**Hand-over after the customer visit: Cat5e jack**

The customer wires offices and schools. They need a Cat5e unshielded RJ45 keystone jack with 110 punch-down wiring, to end fixed four-pair cable in wall plates and patch panels. Their crews mix up wires, so the colour order must be readable on the jack itself.

- **Volume and cost:** 2,000,000 a year, at no more than €0.45 each to make.
- **Cord side:** takes a standard plug to IEC 60603-7, 11.68 x 6.6 mm.
- **Panel side:** opening 14.7 x 19.3 mm in a panel 1.5 mm thick. The jack goes in from behind without a tool and comes out with one finger, under 30 N.
- **Room:** openings are 21 mm apart. From face to rear at most 32 mm, and at most 26 mm high, everything included. At most 10 g.
- **Cable:** solid copper, 22 to 26 AWG, insulation 0.8 to 1.1 mm, jacket 5 to 5.5 mm.
- **Wiring:** the crews keep their 110 impact tools and bench pucks. The jack lies in the puck with its port to the side, and the tool strikes down from above.
- **Signal and power:** Category 5e limits for connecting hardware up to 100 MHz. Power over Ethernet, 1 A on each wire.
- **Rough handling:** a 60 N pull on a plugged cord, a 25 N push when plugging in, and a short 40 N tug on the fixed cable. The jack must stay whole and in its panel.
- **Environment:** indoors, -10 to +60 °C, moulded plastics to UL 94 V-0.

We are a connector maker with a toolroom, presses, moulding hall and assembly lines. Platers, diecasters, printers, cable plants, turning shops, spring makers, board houses and packaging firms supply us.

# The design

## Loads, and where they may not go

I add a margin to the handling loads: 75 N pull on the plugged cord, 30 N push, 50 N tug on the cable. None of them should hang on a solder joint. The plug brings eight blades at 1.02 mm pitch, and I want at least 1 N on each. The wires need eight 110 positions at 3.81 mm.

## Fitting eight wires behind the nose

The nose and flange take the first 11.3 mm of depth.

| Choice | Option | At the brief's limits | Result |
|---|---|---|---|
| Wire positions | one row of eight | 11.3 + 8 x 3.81 = 41.8 mm long, limit 32 | out |
| | two rows of four | 28.2 mm with the rear cover | chosen |
| Port | contacts on top, board above the port | about 34 mm high, limit 26 | out |
| | contacts below, board under the port | 22.9 mm high | chosen |
| Paths from plug to wires | formed metal leads | paths must cross; each crosstalk correction changes a die | out |
| | two-layer board | crossings and corrections lie in the copper | chosen |
| Wire posts | both rows in one moulding | bumps for a wire cap face each other across the channel and trap a core | out |
| | two mirrored blocks | each opens freely | chosen |

The cable lies between the rows. The ribs facing each other leave 5.8 mm, so a 5.5 mm jacket drops in from above. The board carries no electronic components, which serves the cost aim.

## Springs under the plug

Each contact is phosphor bronze strip, 0.4 mm thick and 0.45 mm wide. A straight arm in this depth would be too short to be soft, so the strip first makes a deep loop ahead of the board's front edge. The loop is 0.65 mm wide because it bends hardest. I estimate 1.1 to 1.8 N from low to high blades, to be measured.

Solder holes of 0.8 mm in one row at 1.02 mm pitch would leave 0.22 mm between them. Two staggered rows leave 1.24 mm within a row. That gives two contact lengths from one shape.

A holder keeps the contacts in line. Its seats are 0.39 mm wide, so the strip is wedged by 0.06 mm until it is soldered. Its comb guides the tips, and the housing's roof above them sets their height.

## Forks that bite 22 to 26 AWG

The fork is 0.4 mm strip with a 0.32 mm slot, narrower than 26 AWG copper at 0.40 mm. A 24 AWG wire (0.51 mm) spreads each tine by 0.095 mm at 5.3 mm from the slot's root. With tines about 1.05 mm wide, the squeeze is 3 x 110,000 x 0.0386 x 0.095 / 5.3³ = 8 N. The root sees 8 x 5.3 x 6 / (0.4 x 1.14²) = about 490 MPa, so the strip must be spring temper.

The tool's blow passes through fork, block and board into the tray's rails, and from there into the puck.

## Keeping a tug out of the tray

If the tray alone took the tug, 50 N would act 12.2 mm above its middle. Even as a solid plate, 18.2 x 1.85 mm, it would see 610 / 10.4 = 59 MPa. ABS yields at about 40.

So each block has a claw in front that drops 0.8 mm behind a lip in the housing's back wall, about 2 mm below the wires. At 25 N per claw its shank, 1.4 x 2.5 mm, sees about 37 MPa. That decides polycarbonate for the blocks. The lip sees 25 / (1.4 x 0.6) = 30 MPa of bearing pressure.

## Holding the panel and the plug

A fixed ramp hooks one edge of the opening and a sprung latch the other. Four pads on the flange stop forward travel. The space between hooks and pads is 1.7 mm for the 1.5 mm panel.

The latch is 12 mm wide, about 1.3 mm thick, and bends over 12.1 mm. The hook needs 1.3 mm to pass: 3 x 2,300 x 2.2 x 1.3 / 12.1³ = 11 N, at just under 2% strain. ABS bears that briefly, so the dearer polycarbonate is not needed here. A keel bends the latch 0.4 mm in the panel, which takes up play. It also meets the nose after about 1.5 mm of hook travel, before a straight push sideways could free the 1.3 mm ramp.

Two shoulders catch the plug's tab. At 75 N their roots shear at 75 / (2 x 2.47 x 2.4) = 6 MPa.

## Pieces and how they are made

| Piece | Count | Material | Process | What it asks of the shape |
|---|---|---|---|---|
| Housing | 1 | ABS V0 | injection mould, opening along the port, with side slides for the pawls | 0.5° draft, cored corners, window behind the tab's shoulders |
| Rear cover | 1 | ABS V0 | two-plate injection mould | hollow foot, barbs open to the pull |
| Contact holder | 1 | PA6 V0 | two-plate injection mould | grooves and comb along the pull |
| Terminal blocks | 1 + 1 | PC V0 | injection mould with slides, one per hand | tapered pockets |
| Contacts, short and long | 4 + 4 | phosphor bronze | stamped, formed, gold-plated | bend radius twice the thickness |
| Terminals | 8 | phosphor bronze | stamped, tinned over nickel | slot not much narrower than the strip is thick |
| Board | 1 | FR4, 1.2 mm | drilled, etched, routed | plain outline, round holes |
| Labels | 2 | PET film | printed, die-cut | small corner radii |

At two million a year every shape can carry its own die or mould. Coring the nose and the foot saves resin and cycle time. A flash of gold would not last the 750 matings usual for this interface, so the contacts get 1.27 µm of hard gold over nickel where the plug's blades rub. Elsewhere a flash is enough, again for cost. There are no catalogue parts; the boards come from a board house to our artwork.

## Building it without a screw

1. Press the contacts into the holder from the front, then the holder's pegs into the board.
2. Press in the terminals. Their 1.0 x 0.4 mm pins bite with their corners in 1.0 mm holes and stand upright. Solder all sixteen tails in a pallet that shields the holder.
3. Press the blocks over the terminals' barbs, stopping 0.9 mm high.
4. Slide the unit into the housing from behind until two pawls snap up behind the board. Press the blocks home, and the claws drop behind their lips.
5. Snap on the rear cover. Its windows hold the blocks' rear tenons down while its foot props the tray, so the pawls cannot let go.
6. Stick on the labels and test the wiring.

## Check against the brief

| Target | Verdict |
|---|---|
| 32 mm long, 26 mm high, 21 mm pitch | met: 28.2, 22.9 and 18.4 mm wide over the labels |
| 10 g | met: about 7 g |
| Standard plug | met as drawn for 11.68 x 6.6 mm: the port is 11.82 mm wide at its tightest and 6.76 mm high with the holder pressed down by its contacts; lifted until its comb meets the roof, it would leave 6.66 mm, so the tolerances must still be added up |
| Panel opening | met: nose 14.59 mm wide at the panel for 14.7 mm, latch sprung to the 19.3 mm; the hook's 11 N, met on its 42° slope, takes a push of roughly 25 N, so it snaps in by hand |
| Release under 30 N | to be tested: 11 N at the hook, but a finger behind the panel, 7 mm from the latch's root, needs 6 x 2,300 x 2.2 x 1.3 / (7² x 29.3) = 27 N and strains the root by about 2.4%; if it fails, the latch must be thinner |
| 60 N cord pull | to be tested; at 75 N a flange pad sees about 40 MPa if the flange beside it gives no help; that is ABS's yield, so work out this help or make the pads taller |
| 25 N push | to be tested; at 30 N the hook takes about 12 N and yields 0.25 of its 0.9 mm grip |
| 40 N cable tug | to be tested; 37 MPa in the claws at 50 N, more at their 0.2 mm fillet, which must grow if it cracks |
| 22 to 26 AWG | to be tested; 22 AWG sets the tines slightly, so a thinner wire punched in later is held less firmly, and a deeper slot is needed if it comes loose; the blocks' 0.7 mm slots squeeze 0.8 to 1.1 mm insulation by 0.1 to 0.4 mm |
| Jacket 5 to 5.5 mm | met: 4.8 mm keyhole, a squeeze of 0.2 to 0.7 mm |
| 110 tool and puck | posts point up; to be tested that the crews' pucks bear under the tray and not on the latch |
| Category 5e | to be tested; the copper isn't in the model yet, and its crosstalk must be worked out and tuned |
| 1 A per wire | to be tested, with a margin, at 1.5 A; a long contact has at most 0.13 x 0.020 / 0.18 = 14 mΩ, so 0.03 W; the board's tracks must be sized for it too |
| -10 to +60 °C | to be tested: the latch stays bent in the panel and may creep, so its 0.6% strain must be set against the grade's creep data |
| V-0 plastics | not shown: V-0 holds only down to a grade's listed thickness, to be checked for the holder's 0.27 mm ribs |
| Colour order on the jack | not shown: each side has a label, but its colour print isn't in the model yet and must match the tracks |
| €0.45 | not costed; served by ABS, the bare board, one terminal shape and snap assembly, while the thicker gold adds to it; piece prices and assembly must be summed before release |

Weak spots, all still open:

- The gold under the plug's blades is not yet proven over 750 matings. That test must be passed before release.
- A lasting cable pull should stay under about 20 N, so the cable must be tied to the panel. The customer has yet to agree to that.
- PA6 melts near 220 °C, below the solder's heat. The holder relies on the pallet, a 0.2 mm stand-off and a short soldering time. If its seats soften in trials, it must change to PA46, which melts near 295 °C.

design.py (build123d, millimetres) builds the pieces and their assembly, and ends with product, the parts list, where each made piece names the folder of its shop programs. Its other words: bodies: what moves as one, the first standing still; joins: how the copies of a body hold; flexible: thin and springy; order: each copy with the way it comes from, and how far; show: about six seconds of the product at work; stands: false if it is held, hung or bolted down; mounted: what a wall, door or bench holds; part_of: the larger machine; limbs: a latch, tab or flap that bends as part of its piece; yearly: how many are made in a year; spec: the ratings, loads, sizes and flows of such a product; aside: pushed off its place meanwhile; tools: tool points with their payload.

FILE: design.py
"""Cat5e unshielded keystone jack with 110 punch-down terminals."""
from math import radians, tan

from build123d import *


# Depths (Y) run back from the face, heights (Z) up from its lower edge.
DRAFT = 0.5
SLOPE = tan(radians(DRAFT))
PLAY, GRIP, WALL = 0.1, 0.06, 1.2

# Keystone nose, ramp and latch, for a panel 1.5 thick with an opening of 14.7 x 19.3
FACE_W, FACE_H, FACE_R = 14.5, 16, 0.5
WIDTH, FLANGE_Y, BACK_Y = 18.2, 10.3, 11.3
PAD_Y, PAD_H = 9.9, 1.3
HOOK_Y, HOOK_Z, HOOK_FLAT = 8.2, -4.6, 0.7
RAMP_W, RAMP_H, RAMP_L, RAMP_TOP = 8.6, 1.3, 1.5, 0.3
LATCH_W, LATCH_T, LATCH_Z, LATCH_RISE, LATCH_TIP, TIP_BEVEL, TIP_ANGLE = 12, 1.2, -3.3, 0.2, 5.5, 0.5, 42
LATCH_ROOT, ROOT_T, LATCH_R, LATCH_SWING = 21.7, 1.4, 0.8, 7.7
KEEL_W, KEEL_H, KEEL_TIP = 7, 0.4, 5
MARK_D, MARK_X, MARK_Y, MARK_DEPTH = 0.9, 6.1, 6.7, 0.05

# RJ45 jack, IEC 60603-7, for a plug of 11.68 x 6.6
PORT_W, PORT_H, PORT_Z, PORT_L, LEAD_IN, SILL_Y = 11.9, 6.8, 5, 8.6, 0.3, 2.2
KEY_W, KEY_Z, TAB_W, TAB_Z, CATCH_Y = 6.3, 13.5, 4.06, 14.85, 2.4
PINS, PITCH = 8, 1.02
COMB_Z, COMB_W, WINDOW_Z, BAY_W = 7.3, 8.2, 9.2, 12.1
CORE_W, CORE_X, CORE_Y, CORE_Z = 1.8, 5.2, 1.3, 13.9

# Tray under the board
TRAY_END = 26.8
TRAY_Z, FLOOR_Z, TROUGH_W, GUTTER_W, GUSSET = 1.8, 1.1, 8.6, 1.7, 0.7
LUG_X, LUG_Y, LUG_W, LUG_H = 7.2, LATCH_ROOT, 1.4, 1.2
PAWL_X, PAWL_Y, PAWL_W, PAWL_H, PAWL_FLAT = 8.2, 24.3, 1.4, 0.5, 0.6

# Board
BOARD_T, BOARD_W, SHOULDER_Y = 1.2, 18, BACK_Y + GUSSET + PLAY
TONGUE_W, NOTCH_X, BOARD_R, TAIL_HOLE, PIN_HOLE = 11.9, 7.2, 0.5, 0.8, 1
BOARD_FRONT, HOLE_Y = 7.8, (9, 10.5)  # staggered rows for the odd and the even pins
PEG_X, PEG_Y, PEG_HOLE = 4.9, sum(HOLE_Y) / 2, 1
BOARD_TOP, BOARD_END = TRAY_Z + BOARD_T, TRAY_END - 2 * PLAY

# Spring contacts, which press a plug's blades with 1.1 to 1.8 N; heights from the top of the board
STRIP_T, STRIP_W = 0.4, 0.45
BEND_R = 2 * STRIP_T
TOE_L, TOE_ANGLE, ARM_L, ARM_ANGLE = 1, 10, 5.8, 22
LOOP_W, WIDE_Y, NARROW_Y = 0.65, 4, 4.9  # the loop is wider than the arm, so that this strip springs back
DIP_Y, DIP_L, DIP_ANGLE, LEG_L, LEG_LEAN = 7.6, 3.1, 30, 1, 20
RUN_Z, TAIL_L, TAIL_OFFSET, PRELOAD, CONTACT_SWING = 0.4, 1.6, 0.05, 2, 7

# Contact holder; heights from the top of the board
HOLDER_H, HOLDER_Y, HOLDER_R = PORT_Z - BOARD_TOP, SILL_Y + 3 * PLAY, 0.5
WEB_Y, WEB_Z, WEB_T, STAND_OFF = 3.25, RUN_Z + STRIP_T, 0.6, 0.2
SEAT_W, SLOT_W, PEG_D, PEG_L = STRIP_W - GRIP, 0.6, PEG_HOLE + GRIP, 1.1

# 110 terminal blocks, posts at the standard 3.81; heights from the top of the board
ROW_X, WAYS, POST_PITCH = 6, 4, 3.81
BLOCK_L, BLOCK_W, BLOCK_H = TRAY_END - BACK_Y - PLAY, WIDTH - 2 * ROW_X, 15.3
ROW_Y = (BACK_Y + TRAY_END) / 2
POST_W, POST_R, EDGE_R = 4.6, 1.2, 0.3
WIRE_W, WIRE_Z, MOUTH_W, MOUTH_H = 0.7, 10.1, 1.5, 1.8  # the slots grip insulation of 0.8 to 1.1
FUNNEL_H, FUNNEL_ANGLE = 1.5, 5
SKIRT_Z, NECK_Z, LEDGE_Z, LEDGE_TOP, RIB_Z = 5.2, 6.4, 7.2, 9.5, 8.9
BUMP_R, BUMP_H, BUMP_Z, EJECTOR_D = 1.1, 0.35, 13, 1.8
TOOL_W, TOOL_L, WAIST_X, HEEL_H = 2.7, 1.7, 2.5, 1
GROOVE_W, GROOVE_L, FLARE = 0.7, 2.75, 0.4
TENON_W, TENON_H, TENON_L, TENON_Z = 1.4, 2, 1.4, 4.9
CLAW_X, CLAW_W, CLAW_L, CLAW_TOP, CLAW_R, CLAW_BEVEL = 5.1, 1.4, 2.6, 11, 0.2, 0.3
LIP_T, LIP_Z, LIP_H = 1.1, 8.3, 0.8  # the housing's lips, behind which the claws drop
CLAW_LIFT = LIP_H + PLAY

# Insulation displacement forks for 22 to 26 AWG
FORK_T, FORK_W, FORK_H, FORK_GAP, FORK_ROOT = 0.4, 2.6, 13.6, 0.32, 5.2
TIP_W, VEE_W, VEE_H, BARB_W, BARB_Z, BARB_L = 1.8, 1.2, 1, 2.8, 2.5, 0.8
PIN_W = PIN_HOLE  # the pin's corners bite into its hole, so that the fork stands upright for soldering
FORK_SIDE = [(PIN_W / 4, -TAIL_L), (PIN_W / 2, PIN_W / 2 - TAIL_L), (PIN_W / 2, 0), (FORK_W / 2, 0), (FORK_W / 2, BARB_Z),
             (BARB_W / 2, BARB_Z), (FORK_W / 2, BARB_Z + BARB_L), (FORK_W / 2, FORK_ROOT), (TIP_W / 2, FORK_H), (VEE_W / 2, FORK_H)]
FORK_OUTLINE = [*FORK_SIDE, (0, FORK_H - VEE_H), *[(-x, y) for x, y in reversed(FORK_SIDE)]]

# Rear cover
COVER_T, COVER_Z, COVER_R, EAR_W, EAR_Z = 1.4, 8.7, 0.4, 17.6, 11
SOLE_Y, SOLE_Z, FOOT_Y = 20, -1.8, 23.8
CLIP_T, CLIP_BARB, CATCH_GAP = 1.1, 0.5, 0.1
CABLE_D, CABLE_Z, THROAT_W = 4.8, 8, 4  # for a jacket of 5 to 5.5

# Wiring labels
LABEL_L, LABEL_H, LABEL_T, LABEL_R, LABEL_Y, LABEL_Z = 15.6, 6.4, 0.1, 0.2, 19.6, 5

SIDES = (-1, 1)
PIN_X = [((PINS - 1) / 2 - k) * PITCH for k in range(PINS)]  # pin 1 first
WAY_Y = [(k - (WAYS - 1) / 2) * POST_PITCH for k in range(WAYS)]
TAIL_PLACES = [(x, HOLE_Y[k % 2]) for k, x in enumerate(PIN_X)]
FORK_PLACES = [(side * ROW_X, ROW_Y + y) for side in SIDES for y in WAY_Y]
PEG_PLACES = [(side * PEG_X, PEG_Y) for side in SIDES]
GROW = PAD_Y / 2 * SLOPE  # the drafted nose has the standard's size halfway along
UNDER_Z = GROW - LATCH_ROOT * SLOPE  # the lowest line of the drafted underside
BAY_EASE = (BACK_Y - SILL_Y) * SLOPE
ABOVE = (Align.CENTER, Align.MIN)


def across(y):
    """The X-Z sketch plane at depth y; a positive extrusion runs to the front."""
    return Plane.XZ.offset(-y)


def band(width, low, high, x=0, mode=Mode.ADD):
    """A rectangle between two heights; off centre, one on each side."""
    with Locations(*{(-x, low), (x, low)}):
        Rectangle(width, high - low, align=ABOVE, mode=mode)


def plan(width, y0, y1):
    """A plan outline that narrows with the draft from y0 to y1."""
    with Locations((0, y0)):
        Trapezoid(width, abs(y1 - y0), 90 - DRAFT, rotation=180 * (y1 < y0), align=ABOVE)


def mortises():
    """The openings in the cover for the blocks' tenons."""
    low = BOARD_TOP + TENON_Z
    band(TENON_W + 2 * PLAY, low - PLAY, low + TENON_H + PLAY, ROW_X - TENON_W / 2)


def lead_in(y):
    """The point at depth y on the slope that leads the panel's edge onto the latch's hook."""
    return y, HOOK_Z + (HOOK_Y - HOOK_FLAT - y) * tan(radians(TIP_ANGLE))


def latch():
    """The housing's cantilever, whose hook snaps over the panel's edge."""
    top, heel, inner = LATCH_Z + LATCH_T, LATCH_Z + LATCH_RISE, LATCH_ROOT - ROOT_T
    with BuildPart() as part:
        with BuildSketch(Plane.YZ) as side:
            Polygon((LATCH_TIP, top - TIP_BEVEL), lead_in(LATCH_TIP), (HOOK_Y - HOOK_FLAT, HOOK_Z), (HOOK_Y, HOOK_Z), (HOOK_Y, LATCH_Z),
                    (LATCH_ROOT, heel), (LATCH_ROOT, 0), (inner - LATCH_R / 2, 0), (inner, -LATCH_R / 2), (inner, heel + ROOT_T),
                    (LATCH_TIP + TIP_BEVEL, top), align=None)
            fillet(side.vertices().sort_by_distance((LATCH_ROOT, heel))[0], LATCH_R + ROOT_T)
            fillet(side.vertices().sort_by_distance((inner, heel + ROOT_T))[0], LATCH_R)
        extrude(amount=LATCH_W / 2, both=True)
        with BuildSketch():
            plan(LATCH_W, LATCH_ROOT, LATCH_TIP)
        extrude(amount=HOOK_Z, mode=Mode.INTERSECT)
        # A keel preloads the latch in the panel. Its tip meets the panel's edge first,
        # and stops on the nose before a push across can free the ramp
        with BuildSketch(Plane.YZ):
            Polygon((KEEL_TIP, top), lead_in(KEEL_TIP), lead_in(LATCH_TIP), (HOOK_Y, LATCH_Z - KEEL_H), (inner - LATCH_T, heel),
                    (LATCH_TIP + TIP_BEVEL, top), align=None)
        extrude(amount=KEEL_W / 2, both=True)
    return part.part


def tray():
    """The housing's floor behind the flange, which carries the board."""
    with BuildPart() as part:
        with BuildSketch(Plane.YZ):
            Polygon((BACK_Y, -GROW), (LATCH_ROOT, UNDER_Z), (TRAY_END, UNDER_Z + (TRAY_END - LATCH_ROOT) * SLOPE),
                    (TRAY_END, TRAY_Z), (BACK_Y + GUSSET, TRAY_Z), (BACK_Y, TRAY_Z + GUSSET), align=None)
        extrude(amount=WIDTH / 2, both=True)
        with BuildSketch():
            plan(WIDTH, BACK_Y, TRAY_END)
        extrude(amount=BOARD_TOP, both=True, mode=Mode.INTERSECT)
        with BuildSketch(across(TRAY_END)):  # gutters for the terminals' solder joints
            band(GUTTER_W, FLOOR_Z, BOARD_TOP, ROW_X)
            band(2 * ROW_X, TRAY_Z - BAY_EASE, BOARD_TOP)  # the inner rails are level with the bay's mouth
        extrude(amount=TRAY_END - BACK_Y, mode=Mode.SUBTRACT)
        with BuildSketch(*[Plane.YZ.offset(side * PAWL_X) for side in SIDES]):  # pawls that snap up behind the board
            Polygon((PAWL_Y, TRAY_Z), (TRAY_END, TRAY_Z), (PAWL_Y + PAWL_FLAT, TRAY_Z + PAWL_H), (PAWL_Y, TRAY_Z + PAWL_H), align=None)
        extrude(amount=PAWL_W / 2, both=True)
        with BuildSketch(across(LUG_Y)):  # lugs for the cover's clips
            band(LUG_W, -LUG_H, 0, LUG_X)
        extrude(amount=LUG_Y - TRAY_END, taper=DRAFT)
    return part.part


def port():
    """The room for the plug, with the stepped notch for its tab."""
    ease = PORT_L * SLOPE / 2
    with BuildPart() as part:
        with BuildSketch(across(0)):
            band(PORT_W + 2 * ease, PORT_Z - ease, PORT_Z + PORT_H + ease)
        extrude(amount=-PORT_L, taper=DRAFT)
        with BuildSketch(across(0)):
            band(KEY_W, WINDOW_Z, KEY_Z)
            band(TAB_W, KEY_Z, TAB_Z)
        extrude(amount=-CATCH_Y)
    return part.part


def claw_seats():
    """The recesses in the port's back wall, ahead of the lips that the blocks' claws pull on."""
    lip, top = BACK_Y - LIP_T, BOARD_TOP + LIP_Z
    low = top - LIP_H - 2 * PLAY
    with BuildPart() as part:
        with BuildSketch(*[Plane.YZ.offset(side * CLAW_X) for side in SIDES]):
            Polygon((PORT_L, low), (lip, low), (lip, top), (PORT_L, top + 2 * PLAY), align=None)
        extrude(amount=CLAW_W / 2 + PLAY, both=True)
    return part.part


def claw():
    """The hook on a block's front end, which leads a pull on the wires into the housing's back wall."""
    catch, under, low = LIP_T + 1.5 * PLAY, LIP_Z + CLAW_R, LIP_Z - LIP_H
    with BuildPart() as part:
        with BuildSketch(Plane.YZ.offset(CLAW_X - ROW_X)) as side:
            Polygon((0, under), (0, CLAW_TOP), (-CLAW_L, CLAW_TOP), (-CLAW_L, low), (-catch, low), (-catch, under), align=None)
            fillet(side.vertices().group_by(Axis.X)[1], CLAW_R)
            chamfer(side.vertices().group_by(Axis.X)[0], CLAW_BEVEL)
        extrude(amount=CLAW_W / 2, both=True)
    return Pos(0, -BLOCK_L / 2) * part.part


def pockets():
    """A block's cross-shaped pockets: room for the punch-down tool, and grooves with flared mouths that take the forks' barbs."""
    with BuildPart() as part:
        ease = 2 * (BLOCK_H - FUNNEL_H) * SLOPE
        with BuildSketch():
            with GridLocations(0, POST_PITCH, 1, WAYS):
                Rectangle(TOOL_W + ease, TOOL_L + ease)
        extrude(amount=BLOCK_H - FUNNEL_H, taper=DRAFT)
        with BuildSketch():
            with GridLocations(0, POST_PITCH, 1, WAYS):
                Rectangle(GROOVE_W, GROOVE_L)
        extrude(amount=FORK_H + PLAY, taper=DRAFT)
        with BuildSketch(*[Plane.XZ.offset(y) for y in WAY_Y]):
            Polygon((-GROOVE_W / 2 - FLARE, 0), (GROOVE_W / 2 + FLARE, 0), (0, 2 * HEEL_H), align=None)
        extrude(amount=GROOVE_L / 2, both=True)
    return part.part


def funnels():
    """The mouths that lead the punch-down tool into a block's pockets."""
    with BuildPart() as part:
        with BuildSketch(Plane.XY.offset(BLOCK_H - FUNNEL_H)):
            with GridLocations(0, POST_PITCH, 1, WAYS):
                Rectangle(TOOL_W, TOOL_L)
        extrude(amount=FUNNEL_H, taper=-FUNNEL_ANGLE)
    return part.part


def make_housing():
    with BuildPart() as housing:
        # Nose
        with BuildSketch(across(PAD_Y)):
            band(FACE_W + 2 * GROW, -GROW, FACE_H + GROW)
        extrude(amount=PAD_Y, taper=DRAFT)
        fillet(housing.edges() - housing.edges().group_by(Axis.Y)[-1], FACE_R)
        # Flange, with a pad at each corner that bears on the panel
        with BuildSketch(across(PAD_Y)):
            band(WIDTH, -GROW, FACE_H + GROW)
        extrude(amount=PAD_Y - BACK_Y)
        with BuildSketch(across(PAD_Y)):
            band(WIDTH - FACE_W - 2 * GROW, PAD_H, FACE_H - PAD_H, WIDTH / 2)
        extrude(amount=PAD_Y - FLANGE_Y, mode=Mode.SUBTRACT)
        # Fixed ramp, tray and latch
        with BuildSketch(Plane.YZ):
            Polygon((HOOK_Y - RAMP_L, FACE_H), (HOOK_Y, FACE_H), (HOOK_Y, FACE_H + RAMP_H), (HOOK_Y - RAMP_TOP, FACE_H + RAMP_H), align=None)
        extrude(amount=RAMP_W / 2, both=True)
        add([tray(), latch()])
        # Port, with a rounded lead-in all round
        add(port(), mode=Mode.SUBTRACT)
        fillet(housing.faces().sort_by(Axis.Y)[0].inner_wires()[0].edges(), LEAD_IN)
        # A window from behind leaves the two shoulders that catch the plug's tab
        ease = (BACK_Y - CATCH_Y) * SLOPE
        with BuildSketch(across(BACK_Y)):
            band(KEY_W + 2 * ease, WINDOW_Z, TAB_Z + ease)
        extrude(amount=BACK_Y - CATCH_Y, taper=DRAFT, mode=Mode.SUBTRACT)
        # The thick corners beside it are cored out
        with BuildSketch(across(BACK_Y)):
            with Locations(*[(side * CORE_X, CORE_Z) for side in SIDES]):
                RectangleRounded(CORE_W, CORE_W, FACE_R)
        extrude(amount=BACK_Y - CORE_Y, taper=DRAFT, mode=Mode.SUBTRACT)
        # Bay for board and holder, with the sill cored out and a trough for the contacts' loops and solder joints
        with BuildSketch(across(BACK_Y)):
            band(BAY_W + 2 * BAY_EASE, TRAY_Z - BAY_EASE, PORT_Z + PLAY + BAY_EASE)
        extrude(amount=BACK_Y - SILL_Y, taper=DRAFT, mode=Mode.SUBTRACT)
        with BuildSketch(across(SILL_Y)):
            band(BAY_W, TRAY_Z, PORT_Z - WALL)
        extrude(amount=SILL_Y - WALL, mode=Mode.SUBTRACT)
        with BuildSketch(across(TRAY_END)):
            band(TROUGH_W + 2 * (TRAY_END - SILL_Y) * SLOPE, FLOOR_Z, BOARD_TOP)
        extrude(amount=TRAY_END - SILL_Y, taper=DRAFT, mode=Mode.SUBTRACT)
        # Slots through which the blocks' claws pass over their lips
        with BuildSketch(across(BACK_Y)):
            band(CLAW_W + 2 * PLAY, BOARD_TOP + LIP_Z, BOARD_TOP + CLAW_TOP + CLAW_LIFT + PLAY, CLAW_X)
        extrude(amount=BACK_Y - PORT_L, mode=Mode.SUBTRACT)
        add(claw_seats(), mode=Mode.SUBTRACT)
        # Opening for the holder's comb, whose roof keeps the contacts' tips level and preloaded
        with BuildSketch(across(BACK_Y)):
            band(COMB_W, PORT_Z, COMB_Z)
        extrude(amount=BACK_Y - PORT_L, mode=Mode.SUBTRACT)
        # Two round mould marks on the roof
        with BuildSketch(Plane.XY.offset(FACE_H - GROW + MARK_Y * SLOPE - MARK_DEPTH)):
            with Locations(*[(side * MARK_X, MARK_Y) for side in SIDES]):
                Circle(MARK_D / 2)
        extrude(amount=RAMP_H, mode=Mode.SUBTRACT)
    return housing.part


def make_rear_cover():
    clip_x, inside = (WIDTH - CLIP_T) / 2, WIDTH / 2 - CLIP_T
    with BuildPart() as cover:
        # Back wall
        with BuildSketch(across(TRAY_END)) as wall:
            band(WIDTH, SOLE_Z, COVER_Z)
            band(EAR_W, COVER_Z, EAR_Z)
            band(LATCH_W, HOOK_Z, SOLE_Z)
            fillet(wall.vertices().group_by(Axis.Y)[-1], COVER_R)
        extrude(amount=-COVER_T)
        fillet(cover.faces().sort_by(Axis.Y)[-1].edges(), COVER_R / 2)
        # Windows for the blocks' rear tenons, a keyhole that grips the cable's jacket, and notches behind the clips
        with BuildSketch(across(TRAY_END)):
            mortises()
            with Locations((0, CABLE_Z)):
                Circle(CABLE_D / 2)
            band(THROAT_W, CABLE_Z, EAR_Z)
            Polygon((0, CABLE_Z), (CABLE_D / 2 + COVER_R, EAR_Z), (-CABLE_D / 2 - COVER_R, EAR_Z), align=None)
            band(inside - LATCH_W / 2, HOOK_Z, UNDER_Z, (inside + LATCH_W / 2) / 2)
        extrude(amount=-COVER_T, mode=Mode.SUBTRACT)
        # Hollow foot, level with the latch's hook; wires are punched down in a puck that bears under the tray
        with BuildSketch(across(TRAY_END)):
            band(LATCH_W, HOOK_Z, UNDER_Z)
        extrude(amount=TRAY_END - FOOT_Y)
        fillet(cover.edges().filter_by(Axis.Z).group_by(Axis.Y)[0], COVER_R)
        with BuildSketch(across(TRAY_END + COVER_T)):
            band(LATCH_W - 2 * WALL, HOOK_Z + WALL, UNDER_Z - WALL)
        extrude(amount=TRAY_END + COVER_T - FOOT_Y - WALL, taper=DRAFT, mode=Mode.SUBTRACT)
        # Two clips, whose barbs snap round the tray's lugs
        with BuildSketch(across(TRAY_END)):
            band(CLIP_T, SOLE_Z, UNDER_Z, clip_x)
        extrude(amount=TRAY_END - SOLE_Y, taper=DRAFT)
        fillet(cover.edges().filter_by(Axis.Z).group_by(Axis.Y)[0].sort_by(Axis.X)[::3], COVER_R)
        with BuildSketch(Plane.XY.offset(SOLE_Z + PLAY)):
            Polygon((clip_x, SOLE_Y), (clip_x, LUG_Y - CATCH_GAP), (inside - CLIP_BARB, LUG_Y - CATCH_GAP),
                    (inside - CLIP_BARB, LUG_Y - CLIP_BARB), (inside + PLAY, SOLE_Y), align=None)
            mirror(about=Plane.YZ)
        extrude(amount=UNDER_Z - SOLE_Z - 2 * PLAY)
    return cover.part


def make_board():
    with BuildPart() as board:
        with BuildSketch() as outline:
            band(TONGUE_W, BOARD_FRONT, SHOULDER_Y)
            band(BOARD_W, SHOULDER_Y, PAWL_Y - PLAY)
            band(2 * NOTCH_X, SHOULDER_Y, BOARD_END)
            fillet(outline.vertices().filter_by_position(Axis.X, -NOTCH_X - PLAY, NOTCH_X + PLAY), BOARD_R)
        extrude(amount=BOARD_T)
        for places, size in ((TAIL_PLACES, TAIL_HOLE), (FORK_PLACES, PIN_HOLE), (PEG_PLACES, PEG_HOLE)):
            with Locations(*places):
                Hole(size / 2)
    return board.part

def make_contact_holder():
    end, mouth, web_top = BACK_Y - PLAY, DIP_Y - 2 * STRIP_T, WEB_Z + WEB_T
    with BuildPart() as holder:
        with BuildSketch():
            band(TONGUE_W, HOLDER_Y, end)
        extrude(amount=HOLDER_H)
        fillet(holder.edges().filter_by(Axis.X).group_by(Axis.Y)[0].sort_by(Axis.Z)[-1], HOLDER_R)
        # Two cheeks stand on the bay's floor ahead of the board; between them the holder clears the solder pads
        with BuildSketch():
            band(TONGUE_W, HOLDER_Y, BOARD_FRONT - PLAY)
        extrude(amount=-BOARD_T)
        with BuildSketch(Plane.YZ):
            Polygon((0, -BOARD_T), (end, -BOARD_T), (end, STAND_OFF), (mouth, STAND_OFF), (mouth, WEB_Z), (0, WEB_Z), align=None)
        extrude(amount=TROUGH_W / 2, both=True, mode=Mode.SUBTRACT)
        # Each contact's loop lies free in a groove round the web
        with BuildSketch(Plane.YZ):
            Polygon((0, 0), (WEB_Y, 0), (WEB_Y, web_top - PLAY), (WEB_Y + 2 * PLAY, web_top), (PORT_L, web_top), (PORT_L, HOLDER_H),
                    (0, HOLDER_H), align=None)
        groove = extrude(amount=(LOOP_W + PLAY) / 2, both=True, mode=Mode.PRIVATE)
        with GridLocations(PITCH, 0, PINS, 1):
            add(groove, mode=Mode.SUBTRACT)
        # Its run is pressed through a tapered mouth into a tight seat under the web, as far as the tail
        with BuildSketch():
            for x, y in TAIL_PLACES:
                side = [((LOOP_W + PLAY) / 2, mouth), (SEAT_W / 2, DIP_Y), (SEAT_W / 2, y + STRIP_T / 2)]
                Polygon(*[(x + u, v) for u, v in side], *[(x - u, v) for u, v in reversed(side)], align=None)
        extrude(amount=WEB_Z, mode=Mode.SUBTRACT)
        # The comb guides the tips through their whole stroke
        with BuildSketch(Plane.XY.offset(HOLDER_H)):
            with GridLocations(PITCH, 0, PINS - 1, 1):
                band(PITCH - SLOT_W, PORT_L + 2 * PLAY, end)
        extrude(amount=COMB_Z - PLAY - PORT_Z)
        # Pegs, a press fit in the board
        with BuildSketch():
            with Locations(*PEG_PLACES):
                Circle(PEG_D / 2)
        extrude(amount=-PEG_L)
        chamfer(holder.edges().filter_by(GeomType.CIRCLE).group_by(Axis.Z)[0], 2 * PLAY)
    return holder.part


def contact_runs(hole_y):
    """A contact from its tail on: each straight, and the bend after it. They are the tail, run, dip, leg and toe; the arm follows."""
    return [(TAIL_L + RUN_Z - BEND_R, 90), (hole_y + TAIL_OFFSET - BEND_R - STRIP_T / 2 - DIP_Y, DIP_ANGLE),
            (DIP_L, LEG_LEAN - DIP_ANGLE - 90), (LEG_L, TOE_ANGLE - LEG_LEAN - 90), (TOE_L, ARM_ANGLE - TOE_ANGLE)]


def contact(hole_y):
    """A spring whose deep loop hangs ahead of the board, and whose sloping arm meets the plug's blade."""
    with BuildPart() as part:
        with BuildSketch(Plane.YZ):
            with BuildLine():
                at, heading = (hole_y + TAIL_OFFSET, -TAIL_L), 90
                for length, turn in contact_runs(hole_y):
                    straight = PolarLine(at, length, heading)
                    at, heading = JernArc(straight @ 1, straight % 1, BEND_R + STRIP_T / 2, turn) @ 1, heading + turn
                PolarLine(at, ARM_L, heading)
            trace(line_width=STRIP_T)
        extrude(amount=LOOP_W, both=True)
        with BuildSketch():
            side = [(LOOP_W / 2, 0), (LOOP_W / 2, WIDE_Y), (STRIP_W / 2, NARROW_Y), (STRIP_W / 2, BACK_Y)]
            Polygon(*side, *[(-x, y) for x, y in reversed(side)], align=None)
        extrude(amount=PORT_H, both=True, mode=Mode.INTERSECT)
    return part.part


def make_short_contact():
    return contact(HOLE_Y[0])


def make_long_contact():
    return contact(HOLE_Y[1])


def make_terminal():
    """The V leads the wire between the tines, which cut its insulation and squeeze the copper."""
    with BuildPart() as terminal:
        with BuildSketch():
            Polygon(*FORK_OUTLINE, align=None)
            with Locations((0, FORK_H)):
                SlotOverall(2 * (FORK_H - FORK_ROOT), FORK_GAP, rotation=90, mode=Mode.SUBTRACT)
        extrude(amount=FORK_T / 2, both=True)
    return terminal.part


def make_right_terminal_block():
    """One row of five posts; +X is its outer side."""
    side, post = BLOCK_W / 2, POST_W / 2
    with BuildPart() as block:
        # Posts, with a flared wire slot between each two
        with BuildSketch(Plane.XZ) as end:
            band(POST_W, WIRE_Z, BLOCK_H)
            fillet(end.vertices().group_by(Axis.Y)[-1], POST_R)
        extrude(amount=BLOCK_L / 2, both=True)
        with BuildSketch(Plane.YZ):
            with Locations(*[(y, BLOCK_H) for y in WAY_Y]):
                Rectangle(WIRE_W, 2 * (BLOCK_H - WIRE_Z))
                Polygon((-MOUTH_W / 2, 0), (0, -MOUTH_H), (MOUTH_W / 2, 0), align=None)
        extrude(amount=side, both=True, mode=Mode.SUBTRACT)
        fillet(block.edges() - block.edges().group_by(Axis.Z)[0], EDGE_R)
        # Base: skirt, neck and cutting ledge outside; rib and heel inside
        with BuildSketch(Plane.XZ):
            Polygon((-side, 0), (side, 0), (side, SKIRT_Z), (post, NECK_Z), (post, LEDGE_Z), (side, LEDGE_Z), (side, LEDGE_TOP),
                    (post, WIRE_Z), (-post, WIRE_Z), (-side, LEDGE_TOP), (-side, RIB_Z), (-WAIST_X, RIB_Z - side + WAIST_X),
                    (-WAIST_X, HEEL_H), (-side, HEEL_H), align=None)
        extrude(amount=BLOCK_L / 2, both=True)
        # A tenon holds the block down at the rear, and a claw ties it to the housing in front
        with BuildSketch(Plane.XZ):
            with Locations((-TENON_W / 2, TENON_Z)):
                Rectangle(TENON_W, TENON_H, align=ABOVE)
        extrude(amount=-BLOCK_L / 2 - TENON_L)
        add(claw())
        add([pockets(), funnels()], mode=Mode.SUBTRACT)
        # Bumps for a wire cap on the inner face, ejector marks on the outer
        with BuildPart(mode=Mode.PRIVATE) as bumps:
            with Locations((BUMP_R - BUMP_H - post, 0, BUMP_Z)), GridLocations(0, POST_PITCH, 1, WAYS + 1):
                Sphere(BUMP_R)
            with Locations((EDGE_R - post, 0, BUMP_Z)):
                Box(BUMP_R, BLOCK_L, 2 * BUMP_R, align=(Align.MAX, Align.CENTER, Align.CENTER), mode=Mode.INTERSECT)
        add(bumps.part)
        with BuildSketch(Plane.YZ.offset(post)):
            with Locations((-POST_PITCH, BUMP_Z), (POST_PITCH, BUMP_Z)):
                Circle(EJECTOR_D / 2)
        extrude(amount=-MARK_DEPTH, mode=Mode.SUBTRACT)
    return block.part


def make_terminal_block():
    """The left row; +X is its outer side, and its claw points to +Y."""
    return mirror(make_right_terminal_block(), Plane.XZ)


def make_label():
    with BuildPart() as label:
        with BuildSketch():
            RectangleRounded(LABEL_L, LABEL_H, LABEL_R)
        extrude(amount=LABEL_T)
    return label.part


if __name__ == "__main__":
    jack = Pos(0, 0, -HOOK_Z)
    deck, upright = jack * Pos(0, 0, BOARD_TOP), Plane.YZ.location
    facing = {-1: Rot(0, 0, 180), 1: Rot(0, 0, 0)}
    short, long, terminal, label = make_short_contact(), make_long_contact(), make_terminal(), make_label()
    assembly = Compound(children=[
        jack * make_housing(),  # Housing-1
        jack * make_rear_cover(),  # Rear cover-1
        jack * Pos(0, 0, TRAY_Z) * make_board(),  # Board-1
        deck * make_contact_holder(),  # Contact holder-1
        *[deck * Pos(x, 0) * short for x in PIN_X[0::2]],  # Short contact
        *[deck * Pos(x, 0) * long for x in PIN_X[1::2]],  # Long contact
        *[deck * Pos(x, y) * upright * terminal for x, y in FORK_PLACES],  # Terminal
        deck * Pos(-ROW_X, ROW_Y) * facing[-1] * make_terminal_block(),  # Terminal block-1
        deck * Pos(ROW_X, ROW_Y) * make_right_terminal_block(),  # Right terminal block-1
        *[jack * Pos(side * WIDTH / 2, LABEL_Y, LABEL_Z) * facing[side] * upright * label for side in SIDES],  # Label
    ])

CONTACTS = [f"{kind} contact-{k + 1}" for k in range(PINS // 2) for kind in ("Short", "Long")]
TERMINALS = [f"Terminal-{k + 1}" for k in range(2 * WAYS)]
BLOCKS = ["Terminal block-1", "Right terminal block-1"]
SPRINGS = [f"pin {k + 1}" for k in range(PINS)]
FLEX_Z = WEB_Z + PLAY  # above this a contact's loop and arm swing
BLUE = "#4a8fcb plastic"

product = {
    "name": "Cat5e keystone jack",
    "yearly": 2000000,
    "pieces": {
        "Housing": {"folder": "housing", "material": "ABS V0", "finish": BLUE},
        "Rear cover": {"folder": "rear_cover", "material": "ABS V0", "finish": BLUE},
        "Board": {"folder": "board", "material": "FR4", "finish": "green"},
        "Contact holder": {"folder": "contact_holder", "material": "PA6 V0", "finish": BLUE},
        # Contacts and terminals are of spring-temper strip, CuSn8. The contacts have 1.27 microns of hard gold
        # over nickel where the plug's blades rub, and a flash elsewhere
        "Short contact": {"folder": "short_contact", "material": "phosphor bronze", "finish": "gold", "flexible": True},
        "Long contact": {"folder": "long_contact", "material": "phosphor bronze", "finish": "gold", "flexible": True},
        "Terminal": {"folder": "terminal", "material": "phosphor bronze", "finish": "tin"},
        "Terminal block": {"folder": "terminal_block", "material": "PC V0", "finish": "#f1efe9 plastic"},
        "Right terminal block": {"folder": "right_terminal_block", "material": "PC V0", "finish": "#f1efe9 plastic"},
        "Label": {"folder": "label", "material": "PET", "finish": "white plastic"},
    },
    "bodies": {"jack": []},
    # The contacts are wedged in the holder's seats, and the terminals in the board's holes, before they are soldered.
    "joins": [
        *[[copy, "Board-1", "solder"] for copy in CONTACTS + TERMINALS],
        *[[copy, BLOCKS[k // WAYS], "press"] for k, copy in enumerate(TERMINALS)],
        ["Contact holder-1", "Board-1", "press"],
        ["Board-1", "Housing-1", "snap"],
        ["Rear cover-1", "Housing-1", "snap"],
        ["Label-1", "Terminal block-1", "glue"],
        ["Label-2", "Right terminal block-1", "glue"],
    ],
    "limbs": [
        {"name": "latch", "of": "Housing-1", "box": [[-WIDTH / 2, 0, HOOK_Z - 1], [WIDTH / 2, LATCH_ROOT - ROOT_T, -LATCH_R]],
         "at": [0, LATCH_ROOT - ROOT_T, LATCH_Z + LATCH_T / 2 - HOOK_Z], "axis": [-1, 0, 0], "range": [0, LATCH_SWING]},
        *[{"name": name, "of": copy, "box": [[-STRIP_W, 0, FLEX_Z], [STRIP_W, BACK_Y, PORT_H]],
           "at": [x, HOLDER_Y + PLAY, BOARD_TOP + FLEX_Z - HOOK_Z], "axis": [-1, 0, 0], "range": [0, CONTACT_SWING]}
          for name, copy, x in zip(SPRINGS, CONTACTS, PIN_X)],
    ],
    "order": [
        {"group": "contacts", "steps": [
            {"put": ["Contact holder-1"]},
            {"put": CONTACTS, "from": [0, -1, 0], "travel": 12}]},
        {"group": "insert", "steps": [
            {"put": ["Board-1"]},
            {"put": ["@contacts"], "from": [0, 0, 1], "travel": 5},
            {"put": TERMINALS, "from": [0, 0, 1], "travel": 5},
            {"put": BLOCKS, "from": [0, 0, 1], "travel": 16}]},
        {"put": ["Housing-1"]},
        # The tray bends aside until its pawls snap in. The blocks stand high on their forks until then,
        # and a last press drops their claws behind the lips.
        {"put": ["@insert"], "from": [0, 1, 0], "travel": 28, "aside": dict.fromkeys(BLOCKS, [0, 0, CLAW_LIFT])},
        {"put": ["Rear cover-1"], "from": [0, 1, 0], "travel": 10},
        {"put": ["Label-1"], "from": [-1, 0, 0], "travel": 5},
        {"put": ["Label-2"], "from": [1, 0, 0], "travel": 5},
    ],
    "show": [
        {"move": {"latch": LATCH_SWING}, "seconds": 1.5},
        {"move": {"latch": 0}, "seconds": 0.5},
        {"move": dict.fromkeys(SPRINGS, CONTACT_SWING), "seconds": 2},
        {"move": dict.fromkeys(SPRINGS, 0), "seconds": 2},
    ],
    "stands": False,
    "mounted": ["Housing-1"],
    "part_of": "patch panel",
    "spec": {
        "mates": [["Housing-1", "RJ45 jack"], ["Housing-1", "keystone jack"]],
        # Wiring the new jack takes a 110 tool. The old one is tipped off its ramp before it is drawn out
        "swap": {"pull": [0, 1, 0], "grip": "Housing-1", "release": "latch", "tools": True},
        "amps": {"Short contact-1": 1.5, "Long contact-1": 1.5, "Terminal-1": 1.5},  # on each of the eight paths
        "volts": 48,  # power over Ethernet passes through; the jack draws none
        "grams": 7,
        "loads": [  # a pull on the latched plug, a push that seats it, and a short tug on the cable
            {"on": "Housing-1", "newtons": 75, "way": [0, -1, 0], "at": [(KEY_W + TAB_W) / 4, CATCH_Y, (KEY_Z + TAB_Z) / 2 - HOOK_Z]},
            {"on": "Housing-1", "newtons": 30, "way": [0, 1, 0], "at": [PORT_W / 3, PORT_L, PORT_Z + PORT_H / 2 - HOOK_Z]},
            # The wires share the tug between both blocks
            {"on": "Right terminal block-1", "newtons": 50, "way": [0, 1, 0], "at": [ROW_X, ROW_Y, BOARD_TOP + WIRE_Z - HOOK_Z]}],
    },
}
